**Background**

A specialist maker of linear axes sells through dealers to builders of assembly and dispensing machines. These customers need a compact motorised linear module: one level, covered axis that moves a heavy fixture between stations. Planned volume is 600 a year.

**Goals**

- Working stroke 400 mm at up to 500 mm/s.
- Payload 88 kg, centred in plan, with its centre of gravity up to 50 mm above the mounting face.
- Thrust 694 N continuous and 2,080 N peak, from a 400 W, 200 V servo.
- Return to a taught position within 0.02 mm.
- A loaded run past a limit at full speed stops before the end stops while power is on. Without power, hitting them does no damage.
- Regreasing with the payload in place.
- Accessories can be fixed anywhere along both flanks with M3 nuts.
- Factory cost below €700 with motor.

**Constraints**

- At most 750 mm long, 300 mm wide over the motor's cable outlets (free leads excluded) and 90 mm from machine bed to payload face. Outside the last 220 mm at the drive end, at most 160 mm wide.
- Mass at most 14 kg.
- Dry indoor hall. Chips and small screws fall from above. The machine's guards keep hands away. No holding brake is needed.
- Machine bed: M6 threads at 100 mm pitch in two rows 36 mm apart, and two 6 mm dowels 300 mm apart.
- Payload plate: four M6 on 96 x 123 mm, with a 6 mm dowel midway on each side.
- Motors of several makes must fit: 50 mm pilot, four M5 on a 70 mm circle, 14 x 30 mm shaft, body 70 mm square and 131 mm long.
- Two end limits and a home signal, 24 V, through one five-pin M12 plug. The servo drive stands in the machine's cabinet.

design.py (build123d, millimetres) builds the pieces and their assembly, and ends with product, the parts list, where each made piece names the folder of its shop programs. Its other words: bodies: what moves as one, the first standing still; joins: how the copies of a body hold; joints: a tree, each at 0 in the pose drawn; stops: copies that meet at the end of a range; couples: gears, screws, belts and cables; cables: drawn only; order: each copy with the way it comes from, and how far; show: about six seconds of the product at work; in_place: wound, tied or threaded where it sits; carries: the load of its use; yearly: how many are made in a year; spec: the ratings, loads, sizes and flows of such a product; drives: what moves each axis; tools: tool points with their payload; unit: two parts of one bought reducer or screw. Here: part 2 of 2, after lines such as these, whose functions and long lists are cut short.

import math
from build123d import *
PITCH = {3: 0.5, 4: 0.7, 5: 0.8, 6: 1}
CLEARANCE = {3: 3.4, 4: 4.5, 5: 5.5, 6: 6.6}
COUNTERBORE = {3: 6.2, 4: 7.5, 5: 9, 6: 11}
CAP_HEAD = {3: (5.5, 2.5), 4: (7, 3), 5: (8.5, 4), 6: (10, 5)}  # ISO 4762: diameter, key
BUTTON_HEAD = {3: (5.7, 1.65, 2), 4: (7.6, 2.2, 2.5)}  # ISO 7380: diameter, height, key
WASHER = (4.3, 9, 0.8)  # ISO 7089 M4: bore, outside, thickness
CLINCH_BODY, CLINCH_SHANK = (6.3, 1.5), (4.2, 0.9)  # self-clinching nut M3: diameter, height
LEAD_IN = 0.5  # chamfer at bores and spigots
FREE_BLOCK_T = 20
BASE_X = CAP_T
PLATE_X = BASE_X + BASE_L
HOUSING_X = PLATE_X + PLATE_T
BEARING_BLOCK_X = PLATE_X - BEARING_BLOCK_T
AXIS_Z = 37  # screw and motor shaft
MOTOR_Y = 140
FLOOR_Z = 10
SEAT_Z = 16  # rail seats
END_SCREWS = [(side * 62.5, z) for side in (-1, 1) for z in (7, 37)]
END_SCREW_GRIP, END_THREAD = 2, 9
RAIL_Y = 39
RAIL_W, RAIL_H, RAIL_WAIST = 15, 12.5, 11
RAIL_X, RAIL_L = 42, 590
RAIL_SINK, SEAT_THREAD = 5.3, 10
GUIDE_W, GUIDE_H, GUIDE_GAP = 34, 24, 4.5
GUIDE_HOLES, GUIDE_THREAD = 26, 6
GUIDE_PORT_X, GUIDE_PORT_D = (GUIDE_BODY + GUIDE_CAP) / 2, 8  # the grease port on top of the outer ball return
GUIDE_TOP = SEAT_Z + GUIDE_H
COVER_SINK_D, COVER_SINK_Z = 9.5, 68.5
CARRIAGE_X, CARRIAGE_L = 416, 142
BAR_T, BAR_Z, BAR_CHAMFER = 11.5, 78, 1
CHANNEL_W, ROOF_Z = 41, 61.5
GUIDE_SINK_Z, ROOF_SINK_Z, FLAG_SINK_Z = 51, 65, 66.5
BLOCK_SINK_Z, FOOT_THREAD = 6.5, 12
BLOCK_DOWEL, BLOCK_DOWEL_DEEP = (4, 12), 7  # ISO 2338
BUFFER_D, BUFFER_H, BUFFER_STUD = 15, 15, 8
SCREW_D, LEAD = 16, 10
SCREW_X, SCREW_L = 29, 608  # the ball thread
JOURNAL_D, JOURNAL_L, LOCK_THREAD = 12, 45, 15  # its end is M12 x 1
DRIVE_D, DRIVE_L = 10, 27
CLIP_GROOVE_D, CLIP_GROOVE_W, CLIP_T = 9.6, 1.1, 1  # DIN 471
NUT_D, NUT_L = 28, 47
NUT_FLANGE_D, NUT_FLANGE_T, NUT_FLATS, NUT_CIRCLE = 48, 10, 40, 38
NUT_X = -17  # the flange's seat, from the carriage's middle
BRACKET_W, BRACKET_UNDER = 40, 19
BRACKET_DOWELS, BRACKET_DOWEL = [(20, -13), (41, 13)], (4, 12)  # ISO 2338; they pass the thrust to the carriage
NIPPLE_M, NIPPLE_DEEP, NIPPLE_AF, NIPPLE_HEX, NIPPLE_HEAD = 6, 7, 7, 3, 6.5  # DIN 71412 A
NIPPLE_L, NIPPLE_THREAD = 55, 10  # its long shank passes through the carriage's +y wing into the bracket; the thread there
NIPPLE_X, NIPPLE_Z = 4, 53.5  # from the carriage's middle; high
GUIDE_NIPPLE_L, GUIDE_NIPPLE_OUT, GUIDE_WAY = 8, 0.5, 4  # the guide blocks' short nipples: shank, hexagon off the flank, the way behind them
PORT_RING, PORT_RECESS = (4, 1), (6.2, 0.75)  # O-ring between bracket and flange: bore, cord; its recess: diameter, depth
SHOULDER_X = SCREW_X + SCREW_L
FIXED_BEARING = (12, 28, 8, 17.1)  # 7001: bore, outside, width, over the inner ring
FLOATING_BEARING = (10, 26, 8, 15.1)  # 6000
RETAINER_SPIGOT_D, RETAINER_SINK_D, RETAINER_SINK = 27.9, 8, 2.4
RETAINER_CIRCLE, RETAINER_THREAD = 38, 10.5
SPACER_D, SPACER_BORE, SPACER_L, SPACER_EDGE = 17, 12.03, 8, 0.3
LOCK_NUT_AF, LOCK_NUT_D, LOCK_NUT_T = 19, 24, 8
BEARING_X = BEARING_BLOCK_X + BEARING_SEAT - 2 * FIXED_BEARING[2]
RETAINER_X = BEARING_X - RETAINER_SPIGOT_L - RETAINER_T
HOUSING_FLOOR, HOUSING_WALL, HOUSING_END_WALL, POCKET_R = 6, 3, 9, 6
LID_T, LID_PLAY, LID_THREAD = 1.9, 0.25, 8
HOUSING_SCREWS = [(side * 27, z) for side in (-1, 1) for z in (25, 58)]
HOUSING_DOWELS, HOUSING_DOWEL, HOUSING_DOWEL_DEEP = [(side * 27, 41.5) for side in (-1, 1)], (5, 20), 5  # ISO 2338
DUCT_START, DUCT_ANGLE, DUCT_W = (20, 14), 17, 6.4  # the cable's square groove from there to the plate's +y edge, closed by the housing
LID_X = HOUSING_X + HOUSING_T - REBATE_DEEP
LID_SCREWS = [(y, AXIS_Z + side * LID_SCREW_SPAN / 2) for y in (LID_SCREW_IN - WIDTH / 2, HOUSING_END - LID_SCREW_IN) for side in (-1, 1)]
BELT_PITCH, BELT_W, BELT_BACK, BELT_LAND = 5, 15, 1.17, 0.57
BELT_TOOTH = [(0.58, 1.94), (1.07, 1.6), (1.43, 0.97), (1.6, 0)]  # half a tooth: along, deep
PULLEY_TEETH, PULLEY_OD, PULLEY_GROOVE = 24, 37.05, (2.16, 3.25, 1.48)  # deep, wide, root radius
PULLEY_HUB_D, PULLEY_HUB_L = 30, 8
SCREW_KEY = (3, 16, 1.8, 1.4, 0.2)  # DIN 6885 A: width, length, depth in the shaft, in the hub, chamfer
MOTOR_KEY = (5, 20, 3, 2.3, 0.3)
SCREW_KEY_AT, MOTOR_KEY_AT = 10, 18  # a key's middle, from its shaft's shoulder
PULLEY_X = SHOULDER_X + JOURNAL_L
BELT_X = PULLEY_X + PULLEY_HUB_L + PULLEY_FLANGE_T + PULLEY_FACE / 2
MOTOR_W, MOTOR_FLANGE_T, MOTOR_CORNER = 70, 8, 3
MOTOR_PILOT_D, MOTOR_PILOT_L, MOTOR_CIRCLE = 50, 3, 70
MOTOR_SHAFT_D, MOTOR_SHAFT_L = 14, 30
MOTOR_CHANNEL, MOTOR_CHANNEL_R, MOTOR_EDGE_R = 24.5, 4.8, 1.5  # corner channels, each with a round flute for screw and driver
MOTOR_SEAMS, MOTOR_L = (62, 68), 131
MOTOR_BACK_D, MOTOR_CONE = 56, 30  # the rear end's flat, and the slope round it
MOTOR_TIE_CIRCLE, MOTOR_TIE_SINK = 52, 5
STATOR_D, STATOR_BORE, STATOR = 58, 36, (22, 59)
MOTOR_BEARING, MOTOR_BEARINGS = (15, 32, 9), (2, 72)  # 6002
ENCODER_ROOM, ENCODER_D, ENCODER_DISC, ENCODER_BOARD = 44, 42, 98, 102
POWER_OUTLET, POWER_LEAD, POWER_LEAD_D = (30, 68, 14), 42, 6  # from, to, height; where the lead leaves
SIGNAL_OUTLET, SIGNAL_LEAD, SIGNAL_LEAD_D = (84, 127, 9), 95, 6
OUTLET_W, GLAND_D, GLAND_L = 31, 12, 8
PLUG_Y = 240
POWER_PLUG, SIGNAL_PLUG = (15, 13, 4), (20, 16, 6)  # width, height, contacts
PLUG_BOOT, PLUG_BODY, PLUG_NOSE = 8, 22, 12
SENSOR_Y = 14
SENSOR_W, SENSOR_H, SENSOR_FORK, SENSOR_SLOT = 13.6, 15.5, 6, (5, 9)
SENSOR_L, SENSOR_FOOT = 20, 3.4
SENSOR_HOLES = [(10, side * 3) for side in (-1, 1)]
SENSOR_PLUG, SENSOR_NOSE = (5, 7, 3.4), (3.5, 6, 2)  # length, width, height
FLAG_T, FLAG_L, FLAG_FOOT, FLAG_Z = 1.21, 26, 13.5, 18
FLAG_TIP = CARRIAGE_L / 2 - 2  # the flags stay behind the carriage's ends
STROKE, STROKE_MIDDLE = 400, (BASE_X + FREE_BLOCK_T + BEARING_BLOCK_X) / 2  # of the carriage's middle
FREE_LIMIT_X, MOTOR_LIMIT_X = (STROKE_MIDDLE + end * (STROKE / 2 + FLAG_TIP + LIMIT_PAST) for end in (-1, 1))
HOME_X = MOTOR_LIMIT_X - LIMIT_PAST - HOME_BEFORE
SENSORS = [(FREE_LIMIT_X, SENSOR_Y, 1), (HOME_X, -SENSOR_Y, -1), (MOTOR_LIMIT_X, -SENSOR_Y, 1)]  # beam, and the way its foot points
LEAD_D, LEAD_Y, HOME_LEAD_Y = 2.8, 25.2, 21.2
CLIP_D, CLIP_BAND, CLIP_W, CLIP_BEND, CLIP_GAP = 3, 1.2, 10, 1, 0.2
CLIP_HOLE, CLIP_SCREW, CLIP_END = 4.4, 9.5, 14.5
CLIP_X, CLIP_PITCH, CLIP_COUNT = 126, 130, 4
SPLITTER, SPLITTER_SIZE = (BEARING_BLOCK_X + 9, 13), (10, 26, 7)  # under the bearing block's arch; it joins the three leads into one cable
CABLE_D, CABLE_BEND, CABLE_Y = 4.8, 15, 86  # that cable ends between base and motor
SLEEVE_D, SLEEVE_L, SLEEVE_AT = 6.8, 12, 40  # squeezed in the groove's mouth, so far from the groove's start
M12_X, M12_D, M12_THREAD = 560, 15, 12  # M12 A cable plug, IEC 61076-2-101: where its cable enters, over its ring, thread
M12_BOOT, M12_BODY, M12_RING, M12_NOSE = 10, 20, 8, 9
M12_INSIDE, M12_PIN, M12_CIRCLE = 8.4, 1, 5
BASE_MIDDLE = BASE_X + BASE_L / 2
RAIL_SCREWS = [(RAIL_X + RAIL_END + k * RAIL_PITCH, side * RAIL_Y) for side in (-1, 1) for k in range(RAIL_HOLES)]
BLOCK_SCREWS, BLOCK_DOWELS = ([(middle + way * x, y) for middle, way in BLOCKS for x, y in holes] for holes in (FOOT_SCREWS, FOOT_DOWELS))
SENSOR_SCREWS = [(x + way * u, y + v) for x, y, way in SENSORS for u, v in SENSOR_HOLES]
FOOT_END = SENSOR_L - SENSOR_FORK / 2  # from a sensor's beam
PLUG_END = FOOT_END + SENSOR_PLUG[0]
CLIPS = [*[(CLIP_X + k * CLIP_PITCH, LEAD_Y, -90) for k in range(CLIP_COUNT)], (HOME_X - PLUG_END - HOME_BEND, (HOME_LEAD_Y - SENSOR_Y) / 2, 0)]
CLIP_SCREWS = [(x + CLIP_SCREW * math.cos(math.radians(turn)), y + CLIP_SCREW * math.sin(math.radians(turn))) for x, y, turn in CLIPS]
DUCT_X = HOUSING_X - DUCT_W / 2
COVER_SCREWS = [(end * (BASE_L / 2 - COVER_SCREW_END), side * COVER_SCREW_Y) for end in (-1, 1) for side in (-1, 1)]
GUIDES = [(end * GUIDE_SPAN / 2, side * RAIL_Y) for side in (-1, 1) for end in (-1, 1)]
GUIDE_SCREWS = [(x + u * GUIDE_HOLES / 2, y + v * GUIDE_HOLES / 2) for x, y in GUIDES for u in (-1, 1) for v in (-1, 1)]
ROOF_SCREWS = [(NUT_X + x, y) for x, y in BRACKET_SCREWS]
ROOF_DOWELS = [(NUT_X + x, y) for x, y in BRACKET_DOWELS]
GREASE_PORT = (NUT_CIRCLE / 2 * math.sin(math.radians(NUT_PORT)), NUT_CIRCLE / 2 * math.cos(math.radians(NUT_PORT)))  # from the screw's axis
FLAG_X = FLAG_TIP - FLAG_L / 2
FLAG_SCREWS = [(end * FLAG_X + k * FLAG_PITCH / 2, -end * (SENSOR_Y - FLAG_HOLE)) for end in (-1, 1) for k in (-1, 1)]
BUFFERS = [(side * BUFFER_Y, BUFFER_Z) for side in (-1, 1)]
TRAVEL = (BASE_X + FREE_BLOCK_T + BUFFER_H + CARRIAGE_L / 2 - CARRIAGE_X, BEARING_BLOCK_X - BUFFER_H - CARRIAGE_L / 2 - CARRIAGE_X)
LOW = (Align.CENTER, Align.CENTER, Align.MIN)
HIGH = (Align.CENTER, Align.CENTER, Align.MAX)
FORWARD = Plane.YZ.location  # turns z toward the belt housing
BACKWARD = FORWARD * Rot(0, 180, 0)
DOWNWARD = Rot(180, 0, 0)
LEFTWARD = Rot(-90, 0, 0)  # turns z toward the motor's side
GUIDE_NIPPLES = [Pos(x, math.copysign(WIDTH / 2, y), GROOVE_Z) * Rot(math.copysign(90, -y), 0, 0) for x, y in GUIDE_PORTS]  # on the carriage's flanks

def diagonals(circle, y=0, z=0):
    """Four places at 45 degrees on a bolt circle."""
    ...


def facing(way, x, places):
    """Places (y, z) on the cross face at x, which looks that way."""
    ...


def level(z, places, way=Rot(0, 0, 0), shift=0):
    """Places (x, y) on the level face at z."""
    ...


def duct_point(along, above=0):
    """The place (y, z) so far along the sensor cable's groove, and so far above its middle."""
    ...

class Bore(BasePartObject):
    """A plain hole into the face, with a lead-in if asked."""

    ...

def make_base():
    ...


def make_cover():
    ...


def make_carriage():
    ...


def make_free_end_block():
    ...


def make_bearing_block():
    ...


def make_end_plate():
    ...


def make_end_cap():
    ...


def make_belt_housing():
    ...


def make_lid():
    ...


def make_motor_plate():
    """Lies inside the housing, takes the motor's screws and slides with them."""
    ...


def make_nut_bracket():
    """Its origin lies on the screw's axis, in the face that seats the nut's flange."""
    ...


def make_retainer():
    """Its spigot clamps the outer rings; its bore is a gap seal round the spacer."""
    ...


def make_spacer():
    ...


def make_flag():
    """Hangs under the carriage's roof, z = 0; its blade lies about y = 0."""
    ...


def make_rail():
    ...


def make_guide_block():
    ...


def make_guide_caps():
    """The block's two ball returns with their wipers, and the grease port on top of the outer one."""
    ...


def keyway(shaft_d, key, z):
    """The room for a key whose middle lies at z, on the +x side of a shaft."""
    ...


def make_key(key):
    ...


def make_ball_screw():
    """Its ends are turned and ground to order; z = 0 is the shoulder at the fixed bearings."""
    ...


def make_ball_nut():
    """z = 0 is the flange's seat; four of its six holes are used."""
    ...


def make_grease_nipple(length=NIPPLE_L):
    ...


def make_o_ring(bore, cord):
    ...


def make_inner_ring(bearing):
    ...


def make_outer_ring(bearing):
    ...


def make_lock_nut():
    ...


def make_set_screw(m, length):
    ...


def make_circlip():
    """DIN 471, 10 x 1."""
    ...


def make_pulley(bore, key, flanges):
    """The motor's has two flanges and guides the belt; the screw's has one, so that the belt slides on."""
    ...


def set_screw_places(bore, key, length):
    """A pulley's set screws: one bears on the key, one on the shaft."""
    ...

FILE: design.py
def make_belt():
    """Round a pulley at the origin and one at x = MOTOR_Y."""
    r = PULLEY_TEETH * BELT_PITCH / (2 * math.pi)
    half = MOTOR_Y + math.pi * r

    def point(s, out):  # s along the pitch line, from the top of the first pulley
        lap, s = divmod(s, half)
        turn = max(s - MOTOR_Y, 0) / r
        x, y = min(s, MOTOR_Y) + (r + out) * math.sin(turn), (r + out) * math.cos(turn)
        return (MOTOR_Y - x, -y) if lap % 2 else (x, y)

    tooth = [(-u, deep) for u, deep in reversed(BELT_TOOTH)] + BELT_TOOTH
    teeth = [point(k * BELT_PITCH + u, -BELT_LAND - deep) for k in range(round(2 * half / BELT_PITCH)) for u, deep in tooth]
    with BuildPart() as belt:
        with BuildSketch():
            with Locations((MOTOR_Y / 2, 0)):
                SlotCenterToCenter(MOTOR_Y, 2 * (r + BELT_BACK))
            Polygon(*reversed(teeth), align=None, mode=Mode.SUBTRACT)
        extrude(amount=BELT_W / 2, both=True)
    return belt.part


def make_buffer():
    with BuildPart() as buffer:
        Cylinder(BUFFER_D / 2, BUFFER_H - 1, align=LOW)
        fillet(buffer.edges().sort_by(Axis.Z)[-1], 1.5)
    return buffer.part


def make_buffer_stud():
    with BuildPart() as stud:
        Cylinder(2, BUFFER_STUD, align=HIGH)
        chamfer(stud.edges().sort_by(Axis.Z)[0], LEAD_IN)
        Cylinder(BUFFER_D / 2, 1, align=LOW)
    return stud.part


# ---------------------------------------------------------------- bought: servo motor, its face on z = 0, its leads toward +x


def motor_frame(start, end):
    """The square frame with its corner channels, between two depths."""
    with BuildPart() as frame:
        with BuildSketch(Plane.XY.offset(-start)) as section:
            Rectangle(MOTOR_W, 2 * MOTOR_CHANNEL)
            Rectangle(2 * MOTOR_CHANNEL, MOTOR_W)
            fillet(section.vertices().group_by(SortBy.DISTANCE)[-1], MOTOR_EDGE_R)
            with Locations(*diagonals(MOTOR_CIRCLE)):
                Circle(MOTOR_CHANNEL_R, mode=Mode.SUBTRACT)
        extrude(amount=start - end)
    return frame.part


def make_motor_front():
    """Flange, front bearing seat and the frame round the stator."""
    with BuildPart() as front:
        add(motor_frame(MOTOR_FLANGE_T, MOTOR_SEAMS[0]))
        chamfer(front.edges().group_by(Axis.Z)[0], 0.4)
        with BuildSketch() as flange:
            Rectangle(MOTOR_W, MOTOR_W)
            chamfer(flange.vertices(), MOTOR_CORNER)
        extrude(amount=-MOTOR_FLANGE_T)
        Cylinder(MOTOR_PILOT_D / 2, MOTOR_PILOT_L, align=LOW)
        chamfer(front.edges().sort_by(Axis.Z)[-1], LEAD_IN)
        with Locations(*diagonals(MOTOR_CIRCLE)):
            Bore(CLEARANCE[5], MOTOR_FLANGE_T)
        with Locations(Pos(0, 0, -MOTOR_SEAMS[0]) * DOWNWARD):
            Bore(STATOR_D, MOTOR_SEAMS[0] - MOTOR_BEARINGS[0] - MOTOR_BEARING[2])
            Bore(MOTOR_BEARING[1], MOTOR_SEAMS[0] - MOTOR_BEARINGS[0])
        Hole(MOTOR_BEARING[0] / 2 + 0.5)
    return front.part


def make_motor_ring():
    with BuildPart() as ring:
        add(motor_frame(*MOTOR_SEAMS))
        chamfer(ring.edges().filter_by(Plane.XY), 0.4)
        Hole(STATOR_D / 2)
    return ring.part


def make_motor_rear():
    """Rear bearing shield and encoder cover."""
    shield = MOTOR_BEARINGS[1] + MOTOR_BEARING[2] + 3
    with BuildPart() as rear:
        add(motor_frame(MOTOR_SEAMS[1], MOTOR_L))
        chamfer(rear.edges().group_by(Axis.Z)[-1], 0.4)
        with BuildSketch(Plane.XZ):
            Polygon((MOTOR_BACK_D / 2, -MOTOR_L), (MOTOR_W, -MOTOR_L), (MOTOR_W, (MOTOR_W - MOTOR_BACK_D / 2) * math.tan(math.radians(MOTOR_CONE)) - MOTOR_L), align=None)
        revolve(mode=Mode.SUBTRACT)
        with Locations((0, 0, -MOTOR_SEAMS[1])):
            Bore(STATOR_D, MOTOR_BEARINGS[1] - MOTOR_SEAMS[1])
            Bore(MOTOR_BEARING[1], MOTOR_BEARINGS[1] + MOTOR_BEARING[2] - MOTOR_SEAMS[1])
            Bore(MOTOR_BEARING[0] + 1, shield - MOTOR_SEAMS[1])
        with Locations((0, 0, -shield)):
            Bore(ENCODER_ROOM, MOTOR_L - shield - 3)
        with Locations(*level(-MOTOR_L, diagonals(MOTOR_TIE_CIRCLE), DOWNWARD)):  # the cover's four sunk screws
            Bore(COUNTERBORE[3], MOTOR_TIE_SINK)
        with Locations(*level(MOTOR_TIE_SINK - MOTOR_L, diagonals(MOTOR_TIE_CIRCLE), DOWNWARD)):
            add(make_cap_screw(3, 3))
    return rear.part


def make_motor_stator():
    """The laminations with their end windings."""
    with BuildPart() as stator:
        with Locations((0, 0, -STATOR[0])):
            Cylinder(STATOR_D / 2, STATOR[1] - STATOR[0], align=HIGH)
        with Locations((0, 0, 9 - STATOR[0])):
            Cylinder(STATOR_D / 2 - 3, STATOR[1] - STATOR[0] + 18, align=HIGH)
        Hole(STATOR_BORE / 2, 2 * MOTOR_L)
        ends = stator.edges().filter_by(GeomType.CIRCLE).group_by(Axis.Z)
        fillet([*ends[0], *ends[-1]], 3)
    return stator.part


def make_motor_bearings():
    with BuildPart() as bearings:
        with Locations(*[(0, 0, -depth) for depth in MOTOR_BEARINGS]):
            Cylinder(MOTOR_BEARING[1] / 2, MOTOR_BEARING[2], align=HIGH)
        Hole(MOTOR_BEARING[0] / 2 + 0.03, 2 * MOTOR_L)
    return bearings.part


def make_motor_rotor():
    """Shaft, magnets and the encoder's code disc."""
    with BuildPart() as rotor:
        Cylinder(MOTOR_SHAFT_D / 2, MOTOR_SHAFT_L, align=LOW)
        chamfer(rotor.edges().sort_by(Axis.Z)[-1], LEAD_IN)
        Cylinder(MOTOR_BEARING[0] / 2, MOTOR_BEARINGS[1] + MOTOR_BEARING[2], align=HIGH)
        with Locations((0, 0, -MOTOR_BEARINGS[0] - MOTOR_BEARING[2])):
            Cylinder(MOTOR_BEARING[0] / 2 + 2, MOTOR_BEARINGS[1] - MOTOR_BEARINGS[0] - MOTOR_BEARING[2], align=HIGH)
        with Locations((0, 0, -STATOR[0])):
            Cylinder(STATOR_BORE / 2 - 0.5, STATOR[1] - STATOR[0], align=HIGH)
        Cylinder(4, ENCODER_DISC, align=HIGH)
        with Locations((0, 0, -ENCODER_DISC)):
            Cylinder(ENCODER_D / 2 - 6, 1, align=HIGH)
        add(keyway(MOTOR_SHAFT_D, MOTOR_KEY, MOTOR_KEY_AT), mode=Mode.SUBTRACT)
    return rotor.part


def make_motor_encoder():
    """The encoder's board on its posts, with the read head and the line driver."""
    shield = MOTOR_BEARINGS[1] + MOTOR_BEARING[2] + 3
    with BuildPart() as encoder:
        with Locations((0, 0, -ENCODER_BOARD)):
            Cylinder(ENCODER_D / 2, 1.6, align=HIGH)
            with PolarLocations(ENCODER_D / 2 - 2.5, 3, start_angle=60):
                Cylinder(2, ENCODER_BOARD - shield, align=LOW)
            with Locations((12, 0)):
                Box(6, 6, 2, align=LOW)
            with Locations((-4, 0), (12, 0)):
                Box(8, 12, 4, align=HIGH)
    return encoder.part


def make_motor_outlets():
    """The two moulded outlets on the frame's side, each with its gland."""
    with BuildPart() as outlets:
        for (start, end, high), lead, corner in ((POWER_OUTLET, POWER_LEAD, 12), (SIGNAL_OUTLET, SIGNAL_LEAD, 3)):
            with BuildSketch(Plane.YZ.offset(MOTOR_W / 2)):
                with Locations((0, -(start + end) / 2)):
                    RectangleRounded(OUTLET_W, end - start, corner)
            extrude(amount=high)
            with Locations(Pos(MOTOR_W / 2 + high, 0, -lead) * Rot(0, 90, 0)):
                Cone(GLAND_D / 2, GLAND_D / 2 - 1.5, GLAND_L, align=LOW)
    return outlets.part


def make_plug(plug):
    """A keyed, latching plug; its lead enters at z = 0."""
    wide, high, contacts = plug
    with BuildPart() as body:
        Cone(4.5, high / 2 - 0.5, PLUG_BOOT, align=LOW)
        with BuildSketch(Plane.XY.offset(PLUG_BOOT)):
            RectangleRounded(wide, high, 2)
        extrude(amount=PLUG_BODY)
        with BuildSketch(Plane.XY.offset(PLUG_BOOT + PLUG_BODY)):
            RectangleRounded(wide - 4, high - 3, 1)
            with GridLocations(4.2, 4.2, contacts // 2, 2):
                Rectangle(3, 3, mode=Mode.SUBTRACT)
            with Locations((0, high / 2 - 1)):
                Rectangle(4, 2)  # the key
        extrude(amount=PLUG_NOSE)
    return body.part


# ---------------------------------------------------------------- bought: sensors and fasteners


def sensor_nose():
    """The section of a sensor's plug; its two bevels key it."""
    with BuildSketch(Plane.YZ) as nose:
        with Locations((0, SENSOR_FOOT / 2)):
            Rectangle(*SENSOR_NOSE[1:])
        chamfer(nose.vertices().group_by(Axis.Y)[-1], SENSOR_NOSE[2] / 2)
    return nose.sketch


def make_sensor():
    """Its beam crosses the slot above the origin; its socket lies in the foot's end."""
    with BuildPart() as sensor:
        Box(SENSOR_FORK, SENSOR_W, SENSOR_H, align=LOW)
        with Locations((0, 0, SENSOR_H)):
            Box(SENSOR_FORK, *SENSOR_SLOT, align=HIGH, mode=Mode.SUBTRACT)
        chamfer(sensor.edges().group_by(Axis.Z)[-1], LEAD_IN)
        with Locations(((SENSOR_L - SENSOR_FORK) / 2, 0)):
            Box(SENSOR_L, SENSOR_W, SENSOR_FOOT, align=LOW)
        with Locations(*level(SENSOR_FOOT, SENSOR_HOLES)):
            Bore(CLEARANCE[3], SENSOR_FOOT)
        extrude(Pos(FOOT_END) * sensor_nose(), amount=SENSOR_NOSE[0], dir=(-1, 0, 0), mode=Mode.SUBTRACT)
    return sensor.part


def make_sensor_plug():
    """It seats on x = 0; its lead leaves toward +x."""
    with BuildPart() as plug:
        Box(*SENSOR_PLUG, align=(Align.MIN, Align.CENTER, Align.MIN))
        chamfer(plug.edges().filter_by(Axis.X), LEAD_IN)
        extrude(sensor_nose(), amount=SENSOR_NOSE[0], dir=(-1, 0, 0))
    return plug.part


def make_cable_clip():
    """A P-clip, drawn shut; the lead runs along y over the origin, the screw lies toward +x."""
    r, bend = (CLIP_D + CLIP_BAND) / 2, CLIP_BEND + CLIP_BAND / 2  # to the middle of the band
    loop_z, leg_z = r + CLIP_BAND / 2, 1.5 * CLIP_BAND + CLIP_GAP
    fall = math.asin((loop_z - leg_z - bend) / (r + bend))
    bend_x, degrees = (r + bend) * math.cos(fall), math.degrees(fall)
    with BuildPart() as clip:
        with BuildLine(Plane.XZ) as path:
            Line((CLIP_END, CLIP_BAND / 2), (0, CLIP_BAND / 2))
            CenterArc((0, loop_z), r, -90, -270 - degrees)
            CenterArc((bend_x, leg_z + bend), bend, 180 - degrees, 90 + degrees)
            Line((bend_x, leg_z), (CLIP_END, leg_z))
        with BuildSketch(Plane(origin=(CLIP_END, 0, CLIP_BAND / 2), x_dir=(0, 1, 0), z_dir=(-1, 0, 0))):
            Rectangle(CLIP_W, CLIP_BAND)
        sweep(path=path.line)
        with Locations((CLIP_SCREW, 0)):
            Hole(CLIP_HOLE / 2)
        fillet(clip.edges().filter_by(Axis.Z).group_by(Axis.X)[-1], 0.4 * CLIP_W)
    return clip.part


def make_splitter():
    """Its screw takes a pull on the cable off the three leads."""
    with BuildPart() as splitter:
        Box(*SPLITTER_SIZE, align=LOW)
        fillet(splitter.edges().filter_by(Axis.Z), 1)
        with Locations((0, 0, SPLITTER_SIZE[2])):
            Bore(COUNTERBORE[3], SPLITTER_SIZE[2] - SENSOR_FOOT)
            Bore(CLEARANCE[3], SPLITTER_SIZE[2])
    return splitter.part


def make_sleeve():
    with BuildPart() as sleeve:
        Cylinder(SLEEVE_D / 2, SLEEVE_L, align=LOW)
        Hole(CABLE_D / 2)
    return sleeve.part


def make_harness_plug():
    """Its cable enters at z = 0."""
    ring = M12_BOOT + M12_BODY
    with BuildPart() as plug:
        Cone(CABLE_D / 2 + 1, M12_THREAD / 2 - 1, M12_BOOT, align=LOW)
        with Locations((0, 0, M12_BOOT)):
            Cylinder(M12_D / 2 - 1, M12_BODY, align=LOW)
        with Locations((0, 0, ring)):
            Cylinder(M12_D / 2, M12_RING, align=LOW)  # knurled, and free to turn
            Cylinder(M12_THREAD / 2, M12_RING + M12_NOSE, align=LOW)
        chamfer(plug.edges().filter_by(GeomType.CIRCLE).group_by(SortBy.RADIUS)[-1], LEAD_IN)
        with Locations((0, 0, ring + M12_RING)):
            Cylinder(M12_INSIDE / 2, M12_NOSE, align=LOW, mode=Mode.SUBTRACT)
            with Locations((0, 0), *diagonals(M12_CIRCLE)):
                Cylinder(M12_PIN / 2, M12_NOSE - 2, align=LOW)
            with Locations((0, M12_INSIDE / 2)):
                Box(1, 1.4, M12_NOSE, align=LOW)  # the coding key
    return plug.part


def make_cap_screw(m, length):
    head, key = CAP_HEAD[m]
    with BuildPart() as screw:
        Cylinder(m / 2, length, align=HIGH)
        Cylinder(head / 2, m, align=LOW)
        ends = screw.edges().filter_by(GeomType.CIRCLE).sort_by(Axis.Z)
        chamfer([ends[0], ends[-1]], m / 10)
        with BuildSketch(Plane.XY.offset(m)):
            RegularPolygon(key / 2, 6, major_radius=False)
        extrude(amount=-0.55 * m, mode=Mode.SUBTRACT)
    return screw.part


def make_button_screw(m, length):
    head, high, key = BUTTON_HEAD[m]
    with BuildPart() as screw:
        with BuildSketch(Plane.XZ):
            with BuildLine():
                Polyline((0.6 * key, high), (0, high), (0, -length), (0.4 * m, -length), (m / 2, 0.1 * m - length), (m / 2, 0), (head / 2, 0), (head / 2, 0.15 * high))
                RadiusArc((head / 2, 0.15 * high), (0.6 * key, high), -0.6 * head)
            make_face()
        revolve()
        with BuildSketch(Plane.XY.offset(high)):
            RegularPolygon(key / 2, 6, major_radius=False)
        extrude(amount=-0.6 * high, mode=Mode.SUBTRACT)
    return screw.part


def make_washer():
    with BuildPart() as washer:
        Cylinder(WASHER[1] / 2, WASHER[2], align=LOW)
        Hole(WASHER[0] / 2)
    return washer.part


def make_clinch_nut():
    with BuildPart() as nut:
        Cylinder(CLINCH_BODY[0] / 2, CLINCH_BODY[1], align=LOW)
        Cylinder(CLINCH_SHANK[0] / 2, CLINCH_SHANK[1], align=HIGH)
        Hole(3 / 2)
    return nut.part


def make_dowel(d, length):
    with BuildPart() as dowel:
        Cylinder(d / 2, length, align=LOW)
        chamfer(dowel.edges().filter_by(GeomType.CIRCLE), d / 10)
    return dowel.part


def on_axis(x, y=0):
    """A place on the screw's axis, or on the motor's."""
    return Pos(x, y, AXIS_Z) * FORWARD


if __name__ == "__main__":
    rail, guide_block, guide_caps = make_rail(), make_guide_block(), make_guide_caps()
    spacer, flag, clinch_nut, washer = make_spacer(), make_flag(), make_clinch_nut(), make_washer()
    sensor, sensor_plug, cable_clip = make_sensor(), make_sensor_plug(), make_cable_clip()
    buffer, buffer_stud = make_buffer(), make_buffer_stud()
    guide_ring, guide_nipple = make_o_ring(*PORT_RING), make_grease_nipple(GUIDE_NIPPLE_L)
    inner_ring, outer_ring = make_inner_ring(FIXED_BEARING), make_outer_ring(FIXED_BEARING)
    m3x8, m3x10, m4x16, m6x20 = make_cap_screw(3, 8), make_cap_screw(3, 10), make_cap_screw(4, 16), make_cap_screw(6, 20)
    m5x12, m5x20, m5x25 = (make_cap_screw(5, length) for length in (12, 20, 25))
    button_m3x8, button_m4x10, button_m4x12 = make_button_screw(3, 8), make_button_screw(4, 10), make_button_screw(4, 12)
    set_m5x6 = make_set_screw(5, 6)
    block_dowel, bracket_dowel, housing_dowel = make_dowel(*BLOCK_DOWEL), make_dowel(*BRACKET_DOWEL), make_dowel(*HOUSING_DOWEL)

    motor = on_axis(HOUSING_X, MOTOR_Y)
    nut = on_axis(CARRIAGE_X + NUT_X)
    lock_nut = on_axis(BEARING_X + 2 * FIXED_BEARING[2] + SPACER_L)
    guides = [Pos(CARRIAGE_X + x, y, SEAT_Z) * Rot(0, 0, 180 * (x < 0)) for x, y in GUIDES]
    bearings = [on_axis(BEARING_X + k * FIXED_BEARING[2]) for k in range(2)]
    buffers = facing(FORWARD, BASE_X + FREE_BLOCK_T, BUFFERS) + facing(BACKWARD, BEARING_BLOCK_X, BUFFERS)
    sensors = [Pos(x, y, FLOOR_Z) * Rot(0, 0, 180 * (way < 0)) for x, y, way in SENSORS]
    clip_top = FLOOR_Z + 2 * CLIP_BAND + CLIP_GAP

    assembly = Compound(children=[
        Pos(BASE_X) * make_base(),  # Base-1
        Pos(BASE_MIDDLE) * make_cover(),  # Cover-1
        Pos(BASE_X) * make_end_cap(),  # End cap-1
        Pos(BASE_X) * make_free_end_block(),  # Free-end block-1
        Pos(BEARING_BLOCK_X) * make_bearing_block(),  # Bearing block-1
        Pos(PLATE_X) * make_end_plate(),  # End plate-1
        Pos(HOUSING_X) * make_belt_housing(),  # Belt housing-1
        Pos(LID_X) * make_lid(),  # Lid-1
        on_axis(HOUSING_X + HOUSING_FLOOR, MOTOR_Y) * make_motor_plate(),  # Motor plate-1
        on_axis(RETAINER_X) * make_retainer(),  # Retainer-1
        *[Pos(RAIL_X, side * RAIL_Y, SEAT_Z) * rail for side in (-1, 1)],  # Rail
        *[place * Pos(0, 0, 1) * buffer for place in buffers],  # Buffer
        *[place * buffer_stud for place in buffers],  # Buffer stud
        *[place * outer_ring for place in bearings],  # Fixed outer ring
        on_axis(SCREW_X - FLOATING_BEARING[2]) * make_outer_ring(FLOATING_BEARING),  # Floating outer ring-1
        Pos(CARRIAGE_X) * make_carriage(),  # Carriage-1
        Pos(CARRIAGE_X + NUT_X, 0, AXIS_Z) * make_nut_bracket(),  # Nut bracket-1
        *[place * guide_block for place in guides],  # Guide block
        *[place * guide_caps for place in guides],  # Guide caps
        *[place * Pos(GUIDE_PORT_X, 0, GUIDE_H - PORT_RECESS[1] / 2) * guide_ring for place in guides],  # Guide ring
        *[Pos(CARRIAGE_X) * place * Pos(0, 0, GUIDE_NIPPLE_OUT) * guide_nipple for place in GUIDE_NIPPLES],  # Guide nipple
        *[Pos(CARRIAGE_X) * Rot(0, 0, turn) * Pos(FLAG_X, -SENSOR_Y, ROOF_Z) * flag for turn in (180, 0)],  # Flag
        nut * make_ball_nut(),  # Ball nut-1
        nut * Pos(*GREASE_PORT, PORT_RECESS[1] / 2) * make_o_ring(*PORT_RING),  # Port ring-1
        Pos(CARRIAGE_X + NIPPLE_X, BRACKET_W / 2 - NIPPLE_DEEP + NIPPLE_L, NIPPLE_Z) * LEFTWARD * make_grease_nipple(),  # Grease nipple-1
        on_axis(SHOULDER_X) * make_ball_screw(),  # Ball screw-1
        *[on_axis(x) * spacer for x in (SHOULDER_X, BEARING_X + 2 * FIXED_BEARING[2])],  # Spacer
        *[place * inner_ring for place in bearings],  # Fixed inner ring
        lock_nut * make_lock_nut(),  # Lock nut-1
        lock_nut * Pos(0, 0, LOCK_NUT_T / 2) * Rot(0, 0, 45) * Pos(JOURNAL_D / 2 + 5) * Rot(0, 90, 0) * make_set_screw(4, 5),  # Locking screw-1
        on_axis(SCREW_X - FLOATING_BEARING[2]) * make_inner_ring(FLOATING_BEARING),  # Floating inner ring-1
        on_axis(SCREW_X - FLOATING_BEARING[2] - CLIP_T) * make_circlip(),  # Circlip-1
        on_axis(PULLEY_X + SCREW_KEY_AT) * Pos(DRIVE_D / 2 - SCREW_KEY[2]) * Rot(0, 90, 0) * make_key(SCREW_KEY),  # Screw key-1
        on_axis(PULLEY_X) * make_pulley(DRIVE_D, SCREW_KEY, 1),  # Screw pulley-1
        *[on_axis(PULLEY_X) * place * set_m5x6 for place in set_screw_places(DRIVE_D, SCREW_KEY, 6)],  # Set screw
        on_axis(BELT_X) * make_belt(),  # Belt-1
        motor * Pos(MOTOR_SHAFT_D / 2 - MOTOR_KEY[2], 0, MOTOR_KEY_AT) * Rot(0, 90, 0) * make_key(MOTOR_KEY),  # Motor key-1
        on_axis(PULLEY_X, MOTOR_Y) * make_pulley(MOTOR_SHAFT_D, MOTOR_KEY, 2),  # Motor pulley-1
        *[on_axis(PULLEY_X, MOTOR_Y) * place * set_m5x6 for place in set_screw_places(MOTOR_SHAFT_D, MOTOR_KEY, 6)],  # Set screw
        motor * make_motor_front(),  # Motor front-1
        motor * make_motor_ring(),  # Motor ring-1
        motor * make_motor_rear(),  # Motor rear-1
        motor * make_motor_stator(),  # Motor stator-1
        motor * make_motor_bearings(),  # Motor bearings-1
        motor * make_motor_rotor(),  # Motor rotor-1
        motor * make_motor_encoder(),  # Motor encoder-1
        motor * make_motor_outlets(),  # Motor outlets-1
        Pos(HOUSING_X - POWER_LEAD, PLUG_Y, AXIS_Z) * Rot(-90, 0, 180) * make_plug(POWER_PLUG),  # Power plug-1
        Pos(HOUSING_X - SIGNAL_LEAD, PLUG_Y, AXIS_Z) * Rot(-90, 0, 180) * make_plug(SIGNAL_PLUG),  # Encoder plug-1
        *[place * sensor for place in sensors],  # Sensor
        *[place * Pos(FOOT_END) * sensor_plug for place in sensors],  # Sensor plug
        *[Pos(x, y, FLOOR_Z) * Rot(0, 0, turn) * cable_clip for x, y, turn in CLIPS],  # Cable clip
        Pos(*SPLITTER, FLOOR_Z) * make_splitter(),  # Splitter-1
        Pos(DUCT_X, *duct_point(SLEEVE_AT)) * Rot(DUCT_ANGLE, 0, 0) * LEFTWARD * make_sleeve(),  # Cable sleeve-1
        Pos(M12_X, CABLE_Y, M12_D / 2) * BACKWARD * make_harness_plug(),  # Harness plug-1
        *[place * block_dowel for place in level(SEAT_Z - BLOCK_DOWEL[1] / 2, BLOCK_DOWELS)],  # Block dowel
        *[place * bracket_dowel for place in level(ROOF_Z - BRACKET_DOWEL[1] / 2, ROOF_DOWELS, shift=CARRIAGE_X)],  # Bracket dowel
        *[place * housing_dowel for place in facing(FORWARD, PLATE_X - HOUSING_DOWEL_DEEP, HOUSING_DOWELS)],  # Housing dowel
        *[place * m4x16 for place in level(SEAT_Z + RAIL_H - RAIL_SINK, RAIL_SCREWS)],  # Rail screw
        *[place * m6x20 for place in level(BLOCK_SINK_Z, BLOCK_SCREWS, DOWNWARD)],  # Block screw
        *[place * button_m4x12 for place in facing(BACKWARD, RETAINER_X + RETAINER_SINK, diagonals(RETAINER_CIRCLE, z=AXIS_Z))],  # Retainer screw
        *[place * m3x10 for place in facing(BACKWARD, BASE_X - END_SCREW_GRIP, END_SCREWS)],  # Cap screw
        *[place * m3x10 for place in facing(FORWARD, PLATE_X + END_SCREW_GRIP, END_SCREWS)],  # Plate screw
        *[place * m5x25 for place in facing(FORWARD, HOUSING_X + HOUSING_FLOOR, HOUSING_SCREWS)],  # Housing screw
        *[place * m5x20 for place in facing(BACKWARD, HOUSING_X - MOTOR_FLANGE_T, diagonals(MOTOR_CIRCLE, MOTOR_Y, AXIS_Z))],  # Motor screw
        *[place * button_m3x8 for place in facing(FORWARD, LID_X + LID_T, LID_SCREWS)],  # Lid screw
        *[place * button_m4x10 for place in level(COVER_SINK_Z, COVER_SCREWS, shift=BASE_MIDDLE)],  # Cover screw
        *[place * m3x10 for place in level(FLOOR_Z + SENSOR_FOOT, [*SENSOR_SCREWS, SPLITTER])],  # Sensor screw
        *[place * washer for place in level(clip_top, CLIP_SCREWS)],  # Clip washer
        *[place * button_m4x10 for place in level(clip_top + WASHER[2], CLIP_SCREWS)],  # Clip screw
        *[place * m4x16 for place in level(GUIDE_SINK_Z, GUIDE_SCREWS, shift=CARRIAGE_X)],  # Guide screw
        *[place * m5x12 for place in level(ROOF_SINK_Z, ROOF_SCREWS, shift=CARRIAGE_X)],  # Bracket screw
        *[place * m5x20 for place in facing(BACKWARD, CARRIAGE_X + NUT_X - NUT_FLANGE_T, diagonals(NUT_CIRCLE, z=AXIS_Z))],  # Flange screw
        *[place * clinch_nut for place in level(ROOF_Z - FLAG_T, FLAG_SCREWS, DOWNWARD, CARRIAGE_X)],  # Flag nut
        *[place * m3x8 for place in level(FLAG_SINK_Z, FLAG_SCREWS, shift=CARRIAGE_X)],  # Flag screw
    ])


# ---------------------------------------------------------------- the product


def copies(name, count, first=1):
    return [f"{name}-{k}" for k in range(first, first + count)]


def made(folder, material, finish):
    return {"folder": folder, "material": material, "finish": finish}


def unit(name, material, finish, grams, **more):
    return {"bought": name, "material": material, "finish": finish, "grams": grams, **more}


def thread(male, d, pitch, start, end):
    return {"male": male, "d": d, "pitch": pitch, "from": list(start), "to": list(end)}


def pulley_threads(bore, key):
    """From the keyway's floor and from the bore, out through the hub."""
    z, out = PULLEY_HUB_L / 2, PULLEY_HUB_D / 2
    return [thread(False, 5, PITCH[5], (bore / 2 + key[3], 0, z), (out, 0, z)), thread(False, 5, PITCH[5], (0, bore / 2, z), (0, out, z))]


def put(names, way, travel):
    return {"put": names, "from": way, "travel": travel}


def way_point(x, y, z, heading, climb=0):
    """A cable's point on the frame; it heads so many degrees from +x, and climbs."""
    heading, climb = math.radians(heading), math.radians(climb)
    return ["frame", [x, y, z], [math.cos(heading) * math.cos(climb), math.sin(heading) * math.cos(climb), math.sin(climb)]]


def lead(d, *points):
    return {"d": d, "finish": "black rubber", "through": [way_point(*point) for point in points]}


GUIDE = "profile rail and carriage 15 x 12.5, low blocks, 590 long, 7.8 kN, grease ports on top"
BALL_SCREW = "ball screw and nut 16 x 10, class 7, thread 608 long, 10.8 kN, no axial play (oversize balls), grease port in the flange's seat"
SERVO = "AC servo motor 400 W 200 V 2.6 A, 3000 rpm, 1.27 N m, pilot 50, bolt circle 70, 17-bit encoder, with leads and plugs"
BUFFER = "polyurethane buffer 15 x 15, 90 Shore A, with one M4 stud"
FIXED_PAIR = "angular contact ball bearing 7001, 12 x 28 x 8, 30 deg, matched pair, back to back, light preload, greased"
DIAGONAL = math.cos(math.radians(45))
GUIDE_THREADS = [thread(False, 4, 0.7, (u * GUIDE_HOLES / 2, v * GUIDE_HOLES / 2, GUIDE_H), (u * GUIDE_HOLES / 2, v * GUIDE_HOLES / 2, GUIDE_H - GUIDE_THREAD))
                 for u in (-1, 1) for v in (-1, 1)]
SCREW_THREADS = [thread(True, SCREW_D, LEAD, (0, 0, -SCREW_L), (0, 0, 0)), thread(True, JOURNAL_D, 1, (0, 0, JOURNAL_L - LOCK_THREAD), (0, 0, JOURNAL_L))]
NUT_THREADS = [thread(False, SCREW_D, LEAD, (0, 0, 1 - NUT_FLANGE_T), (0, 0, NUT_L - 1))]
NIPPLE_THREADS = [thread(True, NIPPLE_M, 1, (0, 0, -NIPPLE_L), (0, 0, NIPPLE_THREAD - NIPPLE_L))]
LOCK_NUT_THREADS = [thread(False, JOURNAL_D, 1, (0, 0, 0), (0, 0, LOCK_NUT_T)),
                    thread(False, 4, 0.7, *[(DIAGONAL * d / 2, DIAGONAL * d / 2, LOCK_NUT_T / 2) for d in (JOURNAL_D, LOCK_NUT_D)])]
ANODISED, GREY = "aluminium", "#a4a6a6 anodised aluminium"
UP, DOWN, AHEAD, BACK = [0, 0, 1], [0, 0, -1], [1, 0, 0], [-1, 0, 0]
MOTOR = [f"Motor {part}-1" for part in ("front", "ring", "rear", "stator", "bearings", "rotor", "encoder", "outlets")]
SCREW_NAMES = {
    "ISO4762 M3x10": ("Cap screw", "Plate screw", "Sensor screw"), "ISO7380 M4x12": ("Retainer screw",), "ISO4762 M4x16": ("Rail screw", "Guide screw"),
    "ISO4762 M5x12": ("Bracket screw",), "ISO4762 M5x20": ("Motor screw", "Flange screw"), "ISO4762 M5x25": ("Housing screw",), "ISO4762 M6x20": ("Block screw",),
    "ISO4762 M3x8": ("Flag screw",), "CLINCH M3": ("Flag nut",), "ISO7089 M4": ("Clip washer",),
    "ISO7380 M3x8": ("Lid screw",), "ISO7380 M4x10": ("Cover screw", "Clip screw"), "ISO4026 M5x6": ("Set screw",), "ISO4026 M4x5": ("Locking screw",),
    "ISO2338 4x12": ("Block dowel", "Bracket dowel"), "ISO2338 5x20": ("Housing dowel",), "BEARING 6000": ("Floating inner ring", "Floating outer ring"),
}
LEAD_Z = FLOOR_Z + SENSOR_FOOT / 2
CLIP_Z = FLOOR_Z + CLIP_BAND + CLIP_D / 2
CABLE_Z = FLOOR_Z + SPLITTER_SIZE[2] / 2
SPLITTER_IN, SPLITTER_OUT = (SPLITTER[0] + end * SPLITTER_SIZE[0] / 2 for end in (-1, 1))
DUCT_END = duct_point(SLEEVE_AT + SLEEVE_L)

product = {
    "name": "Ball screw linear module, 135 wide, motor folded left",
    "yearly": 600,
    "pieces": {
        "Base": made("base", "aluminium 6063-T6", ANODISED),
        "Cover": made("cover", "aluminium 6063-T6", ANODISED),
        "Carriage": made("carriage", "aluminium 6063-T6", ANODISED),
        "Nut bracket": made("nut_bracket", "aluminium 6061-T6", ANODISED),
        "Free-end block": made("free_end_block", "aluminium 6061-T6", ANODISED),
        "Bearing block": made("bearing_block", "aluminium 6061-T6", ANODISED),
        "End plate": made("end_plate", "aluminium 6061-T6", GREY),
        "End cap": made("end_cap", "ABS", "#bcbebe plastic"),
        "Belt housing": made("belt_housing", "aluminium 6061-T6", GREY),
        "Lid": made("lid", "aluminium 5052-H32", GREY),
        "Motor plate": made("motor_plate", "mild steel S235", "zinc steel"),
        "Retainer": made("retainer", "free-cutting steel 11SMnPb30", "blackened steel"),
        "Spacer": made("spacer", "free-cutting steel 11SMnPb30", "blackened steel"),
        "Flag": made("flag", "steel DC01", "blackened steel"),
        "Rail": unit(GUIDE, "bearing steel", "ground steel", 735),
        "Guide block": unit(GUIDE, "bearing steel", "ground steel", 140, threads=GUIDE_THREADS),
        "Guide caps": unit(GUIDE, "acetal (POM)", "black plastic", 10),
        "Guide ring": {"bought": "ORING 4x1", "material": "rubber NBR"},
        "Guide nipple": unit("grease nipple M6 x 8, taper thread, head DIN 71412 A, straight", "zinc steel", "zinc steel", 3.6, threads=[thread(True, NIPPLE_M, 1, (0, 0, -GUIDE_NIPPLE_L), (0, 0, 0))]),
        "Ball screw": unit(BALL_SCREW, "bearing steel", "bright steel", 960, threads=SCREW_THREADS),
        "Ball nut": unit(BALL_SCREW, "bearing steel", "grey steel", 241, threads=NUT_THREADS),
        "Grease nipple": unit("long grease nipple M6 x 55, taper thread, head DIN 71412 A, straight", "zinc steel", "zinc steel", 12, threads=NIPPLE_THREADS),
        "Port ring": {"bought": "ORING 4x1", "material": "rubber NBR"},
        "Fixed inner ring": unit(FIXED_PAIR, "bearing steel", "bright steel", 7),
        "Fixed outer ring": unit(FIXED_PAIR, "bearing steel", "bright steel", 16),
        "Lock nut": unit("bearing lock nut M12 x 1, 19 across flats", "steel C45", "blackened steel", 14, threads=LOCK_NUT_THREADS),
        "Circlip": unit("shaft circlip DIN 471 10 x 1, groove 9.6 x 1.1", "spring steel", "blackened spring steel", 0.4, flexible=True),
        "Screw key": unit("parallel key DIN6885 A 3 x 3 x 16, steel C45", "steel C45", "bright steel", 1.1),
        "Motor key": unit("parallel key DIN6885 A 5 x 5 x 20, steel C45", "steel C45", "bright steel", 3.7),

        "Screw pulley": unit("timing pulley HTD 5M, 24 teeth, 15 mm belt, bore 10, keyway, one flange", "aluminium 6061", "aluminium", 59, threads=pulley_threads(DRIVE_D, SCREW_KEY)),
        "Motor pulley": unit("timing pulley HTD 5M, 24 teeth, 15 mm belt, bore 14, keyway", "aluminium 6061", "aluminium", 58, threads=pulley_threads(MOTOR_SHAFT_D, MOTOR_KEY)),
        "Belt": unit("timing belt round-tooth 5 mm, 15 wide, endless, 400 long, 80 teeth", "rubber", "black rubber", 20, flexible=True),
        "Buffer": unit(BUFFER, "TPU", "black rubber", 3),
        "Buffer stud": unit(BUFFER, "zinc steel", "zinc steel", 2.2, threads=[thread(True, 4, 0.7, (0, 0, 0), (0, 0, -BUFFER_STUD))]),
        "Motor front": unit(SERVO, "aluminium", "#9c9c98 paint", 270),
        "Motor ring": unit(SERVO, "aluminium", "#9c9c98 paint", 22),
        "Motor rear": unit(SERVO, "aluminium", "#8c8e8c paint", 260),
        "Motor stator": unit(SERVO, "electrical steel and copper", "copper", 560),
        "Motor bearings": unit(SERVO, "bearing steel", "bright steel", 60),
        "Motor rotor": unit(SERVO, "steel and magnets", "bright steel", 380),
        "Motor encoder": unit(SERVO, "FR4", "green plastic", 12),
        "Motor outlets": unit(SERVO, "PBT-GF30", "black plastic", 25),
        "Power plug": unit("plug, 4 poles, keyed, 250 V 9 A", "PA6", "black plastic", 8),
        "Encoder plug": unit("plug, 6 poles, keyed, 30 V 1 A", "PA6", "black plastic", 12),
        "Sensor": unit("slotted photo sensor, 5 mm slot, 5 to 24 V 15 mA, NPN 100 mA, with socket", "PBT", "black plastic", 2),
        "Sensor plug": unit("plug, 3 poles, keyed, 50 V 1 A, with its lead", "PA6", "white plastic", 0.2),
        "Cable clip": unit("nylon P-clip 3 mm, 10 wide, M4, black", "PA6", "black plastic", 0.5, flexible=True),
        "Splitter": unit("moulded cable splitter, three 3-core leads into 5 x 0.25 mm2, 60 V 1 A", "PA6", "black plastic", 3),
        "Cable sleeve": unit("rubber cable sleeve 4.8 x 6.8 x 12", "rubber", "black rubber", 0.3),
        "Harness plug": unit("circular cable plug M12 A, 5 pins, moulded on, 60 V 4 A", "PA6", "black plastic", 14),
        **{name: {"bought": size} for size, names in SCREW_NAMES.items() for name in names},
    },
    "bodies": {
        "frame": ["Base-1"],
        "carriage": ["Carriage-1", "Nut bracket-1", "Ball nut-1", "Port ring-1", "Grease nipple-1", *copies("Guide ring", 4), *copies("Guide nipple", 4), *copies("Guide block", 4), *copies("Guide caps", 4), *copies("Flag", 2),
                     *copies("Guide screw", 16), *copies("Bracket dowel", 2), *copies("Bracket screw", 4), *copies("Flange screw", 4), *copies("Flag nut", 4), *copies("Flag screw", 4)],
        "screw": ["Ball screw-1", *copies("Spacer", 2), *copies("Fixed inner ring", 2), "Lock nut-1", "Locking screw-1", "Floating inner ring-1", "Circlip-1",
                  "Screw key-1", "Screw pulley-1", *copies("Set screw", 2)],
        "rotor": ["Motor rotor-1", "Motor key-1", "Motor pulley-1", *copies("Set screw", 2, 3)],
    },
    "joins": [
        *[[dowel, "Base-1", "press"] for dowel in copies("Block dowel", 4)],
        *[[dowel, "Bearing block-1", "press"] for dowel in copies("Housing dowel", 2)],
        *[[dowel, "Nut bracket-1", "press"] for dowel in copies("Bracket dowel", 2)],
        *[[nut, f"Flag-{k // 2 + 1}", "press"] for k, nut in enumerate(copies("Flag nut", 4))],
        *[[plug, sensor, "press"] for plug, sensor in zip(copies("Sensor plug", 3), copies("Sensor", 3))],  # plugged in, and held by its friction lock
        ["Circlip-1", "Ball screw-1", "snap"],
    ],
    "joints": [
        {"name": "travel", "type": "slide", "on": "frame", "moves": "carriage", "at": [CARRIAGE_X, 0, GUIDE_TOP], "axis": AHEAD, "range": list(TRAVEL)},
        {"name": "screw", "type": "hinge", "on": "frame", "moves": "screw", "at": [BEARING_X + FIXED_BEARING[2], 0, AXIS_Z], "axis": AHEAD},
        {"name": "motor", "type": "hinge", "on": "frame", "moves": "rotor", "at": [HOUSING_X, MOTOR_Y, AXIS_Z], "axis": AHEAD},
    ],
    # The limits lie 18.5 before the buffers; the drive stops the rated load from full speed in 8. The slots are open: the machine guards them.
    # An unbraked overrun with that load, 16 J, squeezes a pair of buffers by 5 to 7 at 7 kN or less; the nearest metal, the retainer, lies 9.6 behind their tips.
    "stops": [
        {"joint": "travel", "at": TRAVEL[0], "between": ["Carriage-1", "Buffer-1"]},
        {"joint": "travel", "at": TRAVEL[1], "between": ["Carriage-1", "Buffer-3"]},
    ],
    "couples": [
        {"follows": "screw", "drive": "travel", "ratio": -360 / LEAD, "between": ["Ball screw-1", "Ball nut-1"], "unit": True},
        {"follows": "motor", "drive": "screw", "between": ["Motor pulley-1", "Screw pulley-1"], "belt": "Belt-1"},
    ],
    # 1.27 N m rated and 3.8 peak, through the 1:1 belt and the 10 mm lead at 87 %; 3000 rpm
    # The screw runs back under load: this unbraked motor is for a level axis.
    "drives": [{"joint": "travel", "by": ["Motor stator-1", "Motor rotor-1"], "rated": 694, "peak": 2080, "speed": 500, "brake": False}],
    "tools": [{"on": "Carriage-1", "at": [CARRIAGE_X, 0, BAR_Z], "payload_kg": 88}],
    "carries": [{"on": ["Carriage-1"], "newtons": 863}],
    # The servo drive with its breaker, the 24 V supply with its 1 A fuse, the stop button and its safety relay stand in the machine's cabinet.
    # The button gives a category 1 stop (IEC 60204-1): the drive brakes at peak torque, in 8 mm and 0.03 s, and the relay cuts its torque 0.2 s later.
    # When the drive trips on overload or overheating, or the mains fail, its dynamic brake shorts the windings and stops the rated load in about 30 mm.
    # Motor: 200 V three-phase from the drive, 2.6 A rated and 7.8 A peak; U, V, W and the frame's earth by the power plug and a 4 x 0.75 mm2 lead.
    # Encoder: 5 V 0.15 A from the drive; supply, serial data and shield by the encoder plug and its lead. There is no holding brake and no fan.
    # Free-end limit, home and motor-end limit: 24 V, 15 mA each, from the cabinet; plus, minus and output of each by its plug and lead to the splitter,
    # then plus, minus and the three outputs by one cable to the harness plug, and on to the drive's inputs. The harness comes finished and tested,
    # and stays out of the belt housing. The limits conduct while lit, so that a broken lead stops the axis.
    "cables": [
        lead(POWER_LEAD_D, (HOUSING_X - POWER_LEAD, MOTOR_Y + MOTOR_W / 2 + POWER_OUTLET[2] + GLAND_L, AXIS_Z, 90), (HOUSING_X - POWER_LEAD, PLUG_Y, AXIS_Z, 90)),
        lead(SIGNAL_LEAD_D, (HOUSING_X - SIGNAL_LEAD, MOTOR_Y + MOTOR_W / 2 + SIGNAL_OUTLET[2] + GLAND_L, AXIS_Z, 90), (HOUSING_X - SIGNAL_LEAD, PLUG_Y, AXIS_Z, 90)),
        lead(LEAD_D, (FREE_LIMIT_X + PLUG_END, SENSOR_Y, LEAD_Z, 0), (CLIP_X - CLIP_W / 2, LEAD_Y, CLIP_Z, 0), *[(x + CLIP_W / 2, y, CLIP_Z, 0) for x, y, _ in CLIPS[:-1]],
             (HOME_X, LEAD_Y, CLIP_Z, 0), (SPLITTER_IN, LEAD_Y - LEAD_D / 2, CLIP_Z, 0)),
        lead(LEAD_D, (HOME_X - PLUG_END, -SENSOR_Y, LEAD_Z, 180), *[(CLIPS[-1][0], CLIPS[-1][1] + side * CLIP_W / 2, CLIP_Z, 90) for side in (-1, 1)], (HOME_X - PLUG_END, HOME_LEAD_Y, LEAD_Z, 0),
             (HOME_X, HOME_LEAD_Y, LEAD_Z, 0), (SPLITTER_IN, HOME_LEAD_Y - LEAD_D / 2, CLIP_Z, 0)),
        lead(LEAD_D, (MOTOR_LIMIT_X + PLUG_END, -SENSOR_Y, LEAD_Z, 0), (SPLITTER[0] - SENSOR_Y, -SENSOR_Y, LEAD_Z, 0), (SPLITTER[0], SPLITTER[1] - SPLITTER_SIZE[1] / 2, CLIP_Z, 90)),
        lead(CABLE_D, (SPLITTER_OUT, DUCT_START[0] - CABLE_BEND, CABLE_Z, 0), (DUCT_X, *DUCT_START, 90, DUCT_ANGLE), (DUCT_X, *DUCT_END, 90, DUCT_ANGLE),
             (DUCT_X - CABLE_BEND - 1, CABLE_Y, DUCT_END[1] + 3, 180), (M12_X, CABLE_Y, M12_D / 2, 180)),
    ],
    # Screws, buffer studs and the grease nipples go in with medium thread locker, all but the four screws in the ABS end cap.
    "order": [
        {"put": ["Base-1"]},
        put(copies("Block dowel", 4), UP, 40),
        put(copies("Rail", 2), UP, 40),
        put(copies("Rail screw", 16), UP, 40),
        put(["Sensor-2", "Sensor-3", "Splitter-1"], UP, 40),
        put(copies("Sensor screw", 5, 3), UP, 45),
        put(["Harness plug-1"], UP, 20),  # it comes on the splitter's cable
        put(["Sensor plug-3"], AHEAD, 10),
        put(["Sensor plug-2"], BACK, 10),
        put(copies("Cable clip", len(CLIPS)), UP, 40),
        put(copies("Clip washer", len(CLIPS)), UP, 40),
        put(copies("Clip screw", len(CLIPS)), UP, 45),
        put(["Guide block-2", "Guide caps-2", "Guide block-4", "Guide caps-4"], BACK, 480),
        put(["Guide block-1", "Guide caps-1", "Guide block-3", "Guide caps-3"], BACK, 420),
        {"group": "fixed support", "steps": [
            {"put": ["Bearing block-1"]},
            put(copies("Housing dowel", 2), AHEAD, 15),
            put(["Fixed outer ring-2", "Fixed inner ring-2"], BACK, 25),
            put(["Fixed outer ring-1", "Fixed inner ring-1"], BACK, 20),
            put(["Retainer-1"], BACK, 10),
            put(copies("Retainer screw", 4), BACK, 20),
            put(["Buffer-3", "Buffer stud-3", "Buffer-4", "Buffer stud-4"], BACK, 20),
        ]},
        {"group": "floating support", "steps": [
            {"put": ["Free-end block-1"]},
            put(["Buffer-1", "Buffer stud-1", "Buffer-2", "Buffer stud-2"], AHEAD, 20),
        ]},
        {"group": "bracket", "steps": [
            {"put": ["Nut bracket-1"]},
            put(copies("Bracket dowel", 2), UP, 15),
            put(["Port ring-1"], BACK, 10),
        ]},
        {"group": "screw", "steps": [
            {"put": ["Ball screw-1", "Ball nut-1"]},
            put(["@bracket"], AHEAD, 320),
            put(copies("Flange screw", 4), BACK, 25),  # left loose until the carriage is on
            put(["Spacer-1"], AHEAD, 80),
            put(["@fixed support"], AHEAD, 85),
            put(["Spacer-2"], AHEAD, 55),
            put(["Lock nut-1"], AHEAD, 45),
            put(["Locking screw-1"], [0, DIAGONAL, DIAGONAL], 10),  # it bears on the thread through the nut's brass shoe
            put(["Floating inner ring-1", "Floating outer ring-1"], BACK, 15),
            put(["Circlip-1"], BACK, 10),
            put(["@floating support"], BACK, 30),
        ]},
        put(["@screw"], UP, 60),
        put(copies("Block screw", 8), DOWN, 30),  # the base's ends stand out over the bench's nest
        put(copies("Guide ring", 4), UP, 20),
        put(["Carriage-1"], UP, 60),
        put(copies("Guide screw", 16), UP, 50),  # tightened with the datum lip pressed against its blocks
        put(copies("Bracket screw", 4), UP, 30),
        # The carriage is run to the free end; there a straight driver tightens the flange screws through the block, before the sensor stands in its way.
        {"put": ["Sensor-1"], "path": [[0, 2, 0], [0, 0, 45]]},
        put(copies("Sensor screw", 2), UP, 45),
        put(["Sensor plug-1"], AHEAD, 10),
        put(["Grease nipple-1"], [0, 1, 0], 60),
        put(copies("Guide nipple", 2), [0, -1, 0], 15),
        put(copies("Guide nipple", 2, 3), [0, 1, 0], 15),
        {"group": "free-end flag", "steps": [{"put": ["Flag-1"]}, put(copies("Flag nut", 2), DOWN, 50)]},
        {"group": "motor-end flag", "steps": [{"put": ["Flag-2"]}, put(copies("Flag nut", 2, 3), DOWN, 50)]},
        put(["@free-end flag"], BACK, 35),
        put(["@motor-end flag"], AHEAD, 35),
        put(copies("Flag screw", 4), UP, 25),
        put(["End plate-1"], AHEAD, 50),
        put(copies("Plate screw", 4), AHEAD, 25),
        put(["Cable sleeve-1"], AHEAD, 10),  # pressed into the groove with its cable
        put(["Screw key-1"], [0, 1, 0], 10),
        put(["Screw pulley-1"], AHEAD, 35),
        put(["Set screw-1"], [0, 1, 0], 15),
        put(["Set screw-2"], UP, 15),
        put(["Belt housing-1"], AHEAD, 45),
        put(copies("Housing screw", 4), AHEAD, 65),
        {"group": "motor", "steps": [
            {"put": MOTOR},
            put(["Power plug-1", "Encoder plug-1"], [0, 1, 0], 10),  # they come fitted to the motor's leads
            put(["Motor key-1"], [0, 1, 0], 10),
            put(["Motor pulley-1"], AHEAD, 30),
            put(["Set screw-3"], [0, 1, 0], 15),
            put(["Set screw-4"], UP, 15),
        ]},
        put(["@motor"], BACK, 45),
        put(["Motor plate-1"], AHEAD, 40),
        put(copies("Motor screw", 4), BACK, 140),
        # With the motor slid in, the endless belt is hooked over its pulley and pushed onto the screw's; then the motor is pulled out and tightened.
        {"put": ["Belt-1"], "in_place": "wound"},
        put(["Lid-1"], AHEAD, 15),
        put(copies("Lid screw", 4), AHEAD, 15),
        put(["End cap-1"], BACK, 15),
        put(copies("Cap screw", 4), BACK, 25),
        put(["Cover-1"], UP, 25),
        put(copies("Cover screw", 4), UP, 25),
    ],
    "show": [
        {"move": {"travel": HOME_X - FLAG_TIP - CARRIAGE_X}, "seconds": 0.8},
        {"move": {"travel": STROKE_MIDDLE - STROKE / 2 - CARRIAGE_X}, "seconds": 1.8},
        {"move": {"travel": -200}, "seconds": 0.7},
        {"move": {"travel": -100}, "seconds": 0.7},
        {"move": {"travel": STROKE_MIDDLE + STROKE / 2 - CARRIAGE_X}, "seconds": 1.2},
        {"move": {"travel": 0}, "seconds": 0.8},
    ],
    "spec": {
        "grams": 12600,
        "volts": 200,
        "watts": 400,
        "loads": [{"on": "Carriage-1", "newtons": 863, "way": DOWN, "at": [CARRIAGE_X, 0, BAR_Z]}, {"joint": "travel", "newtons": 694}],
    },
}
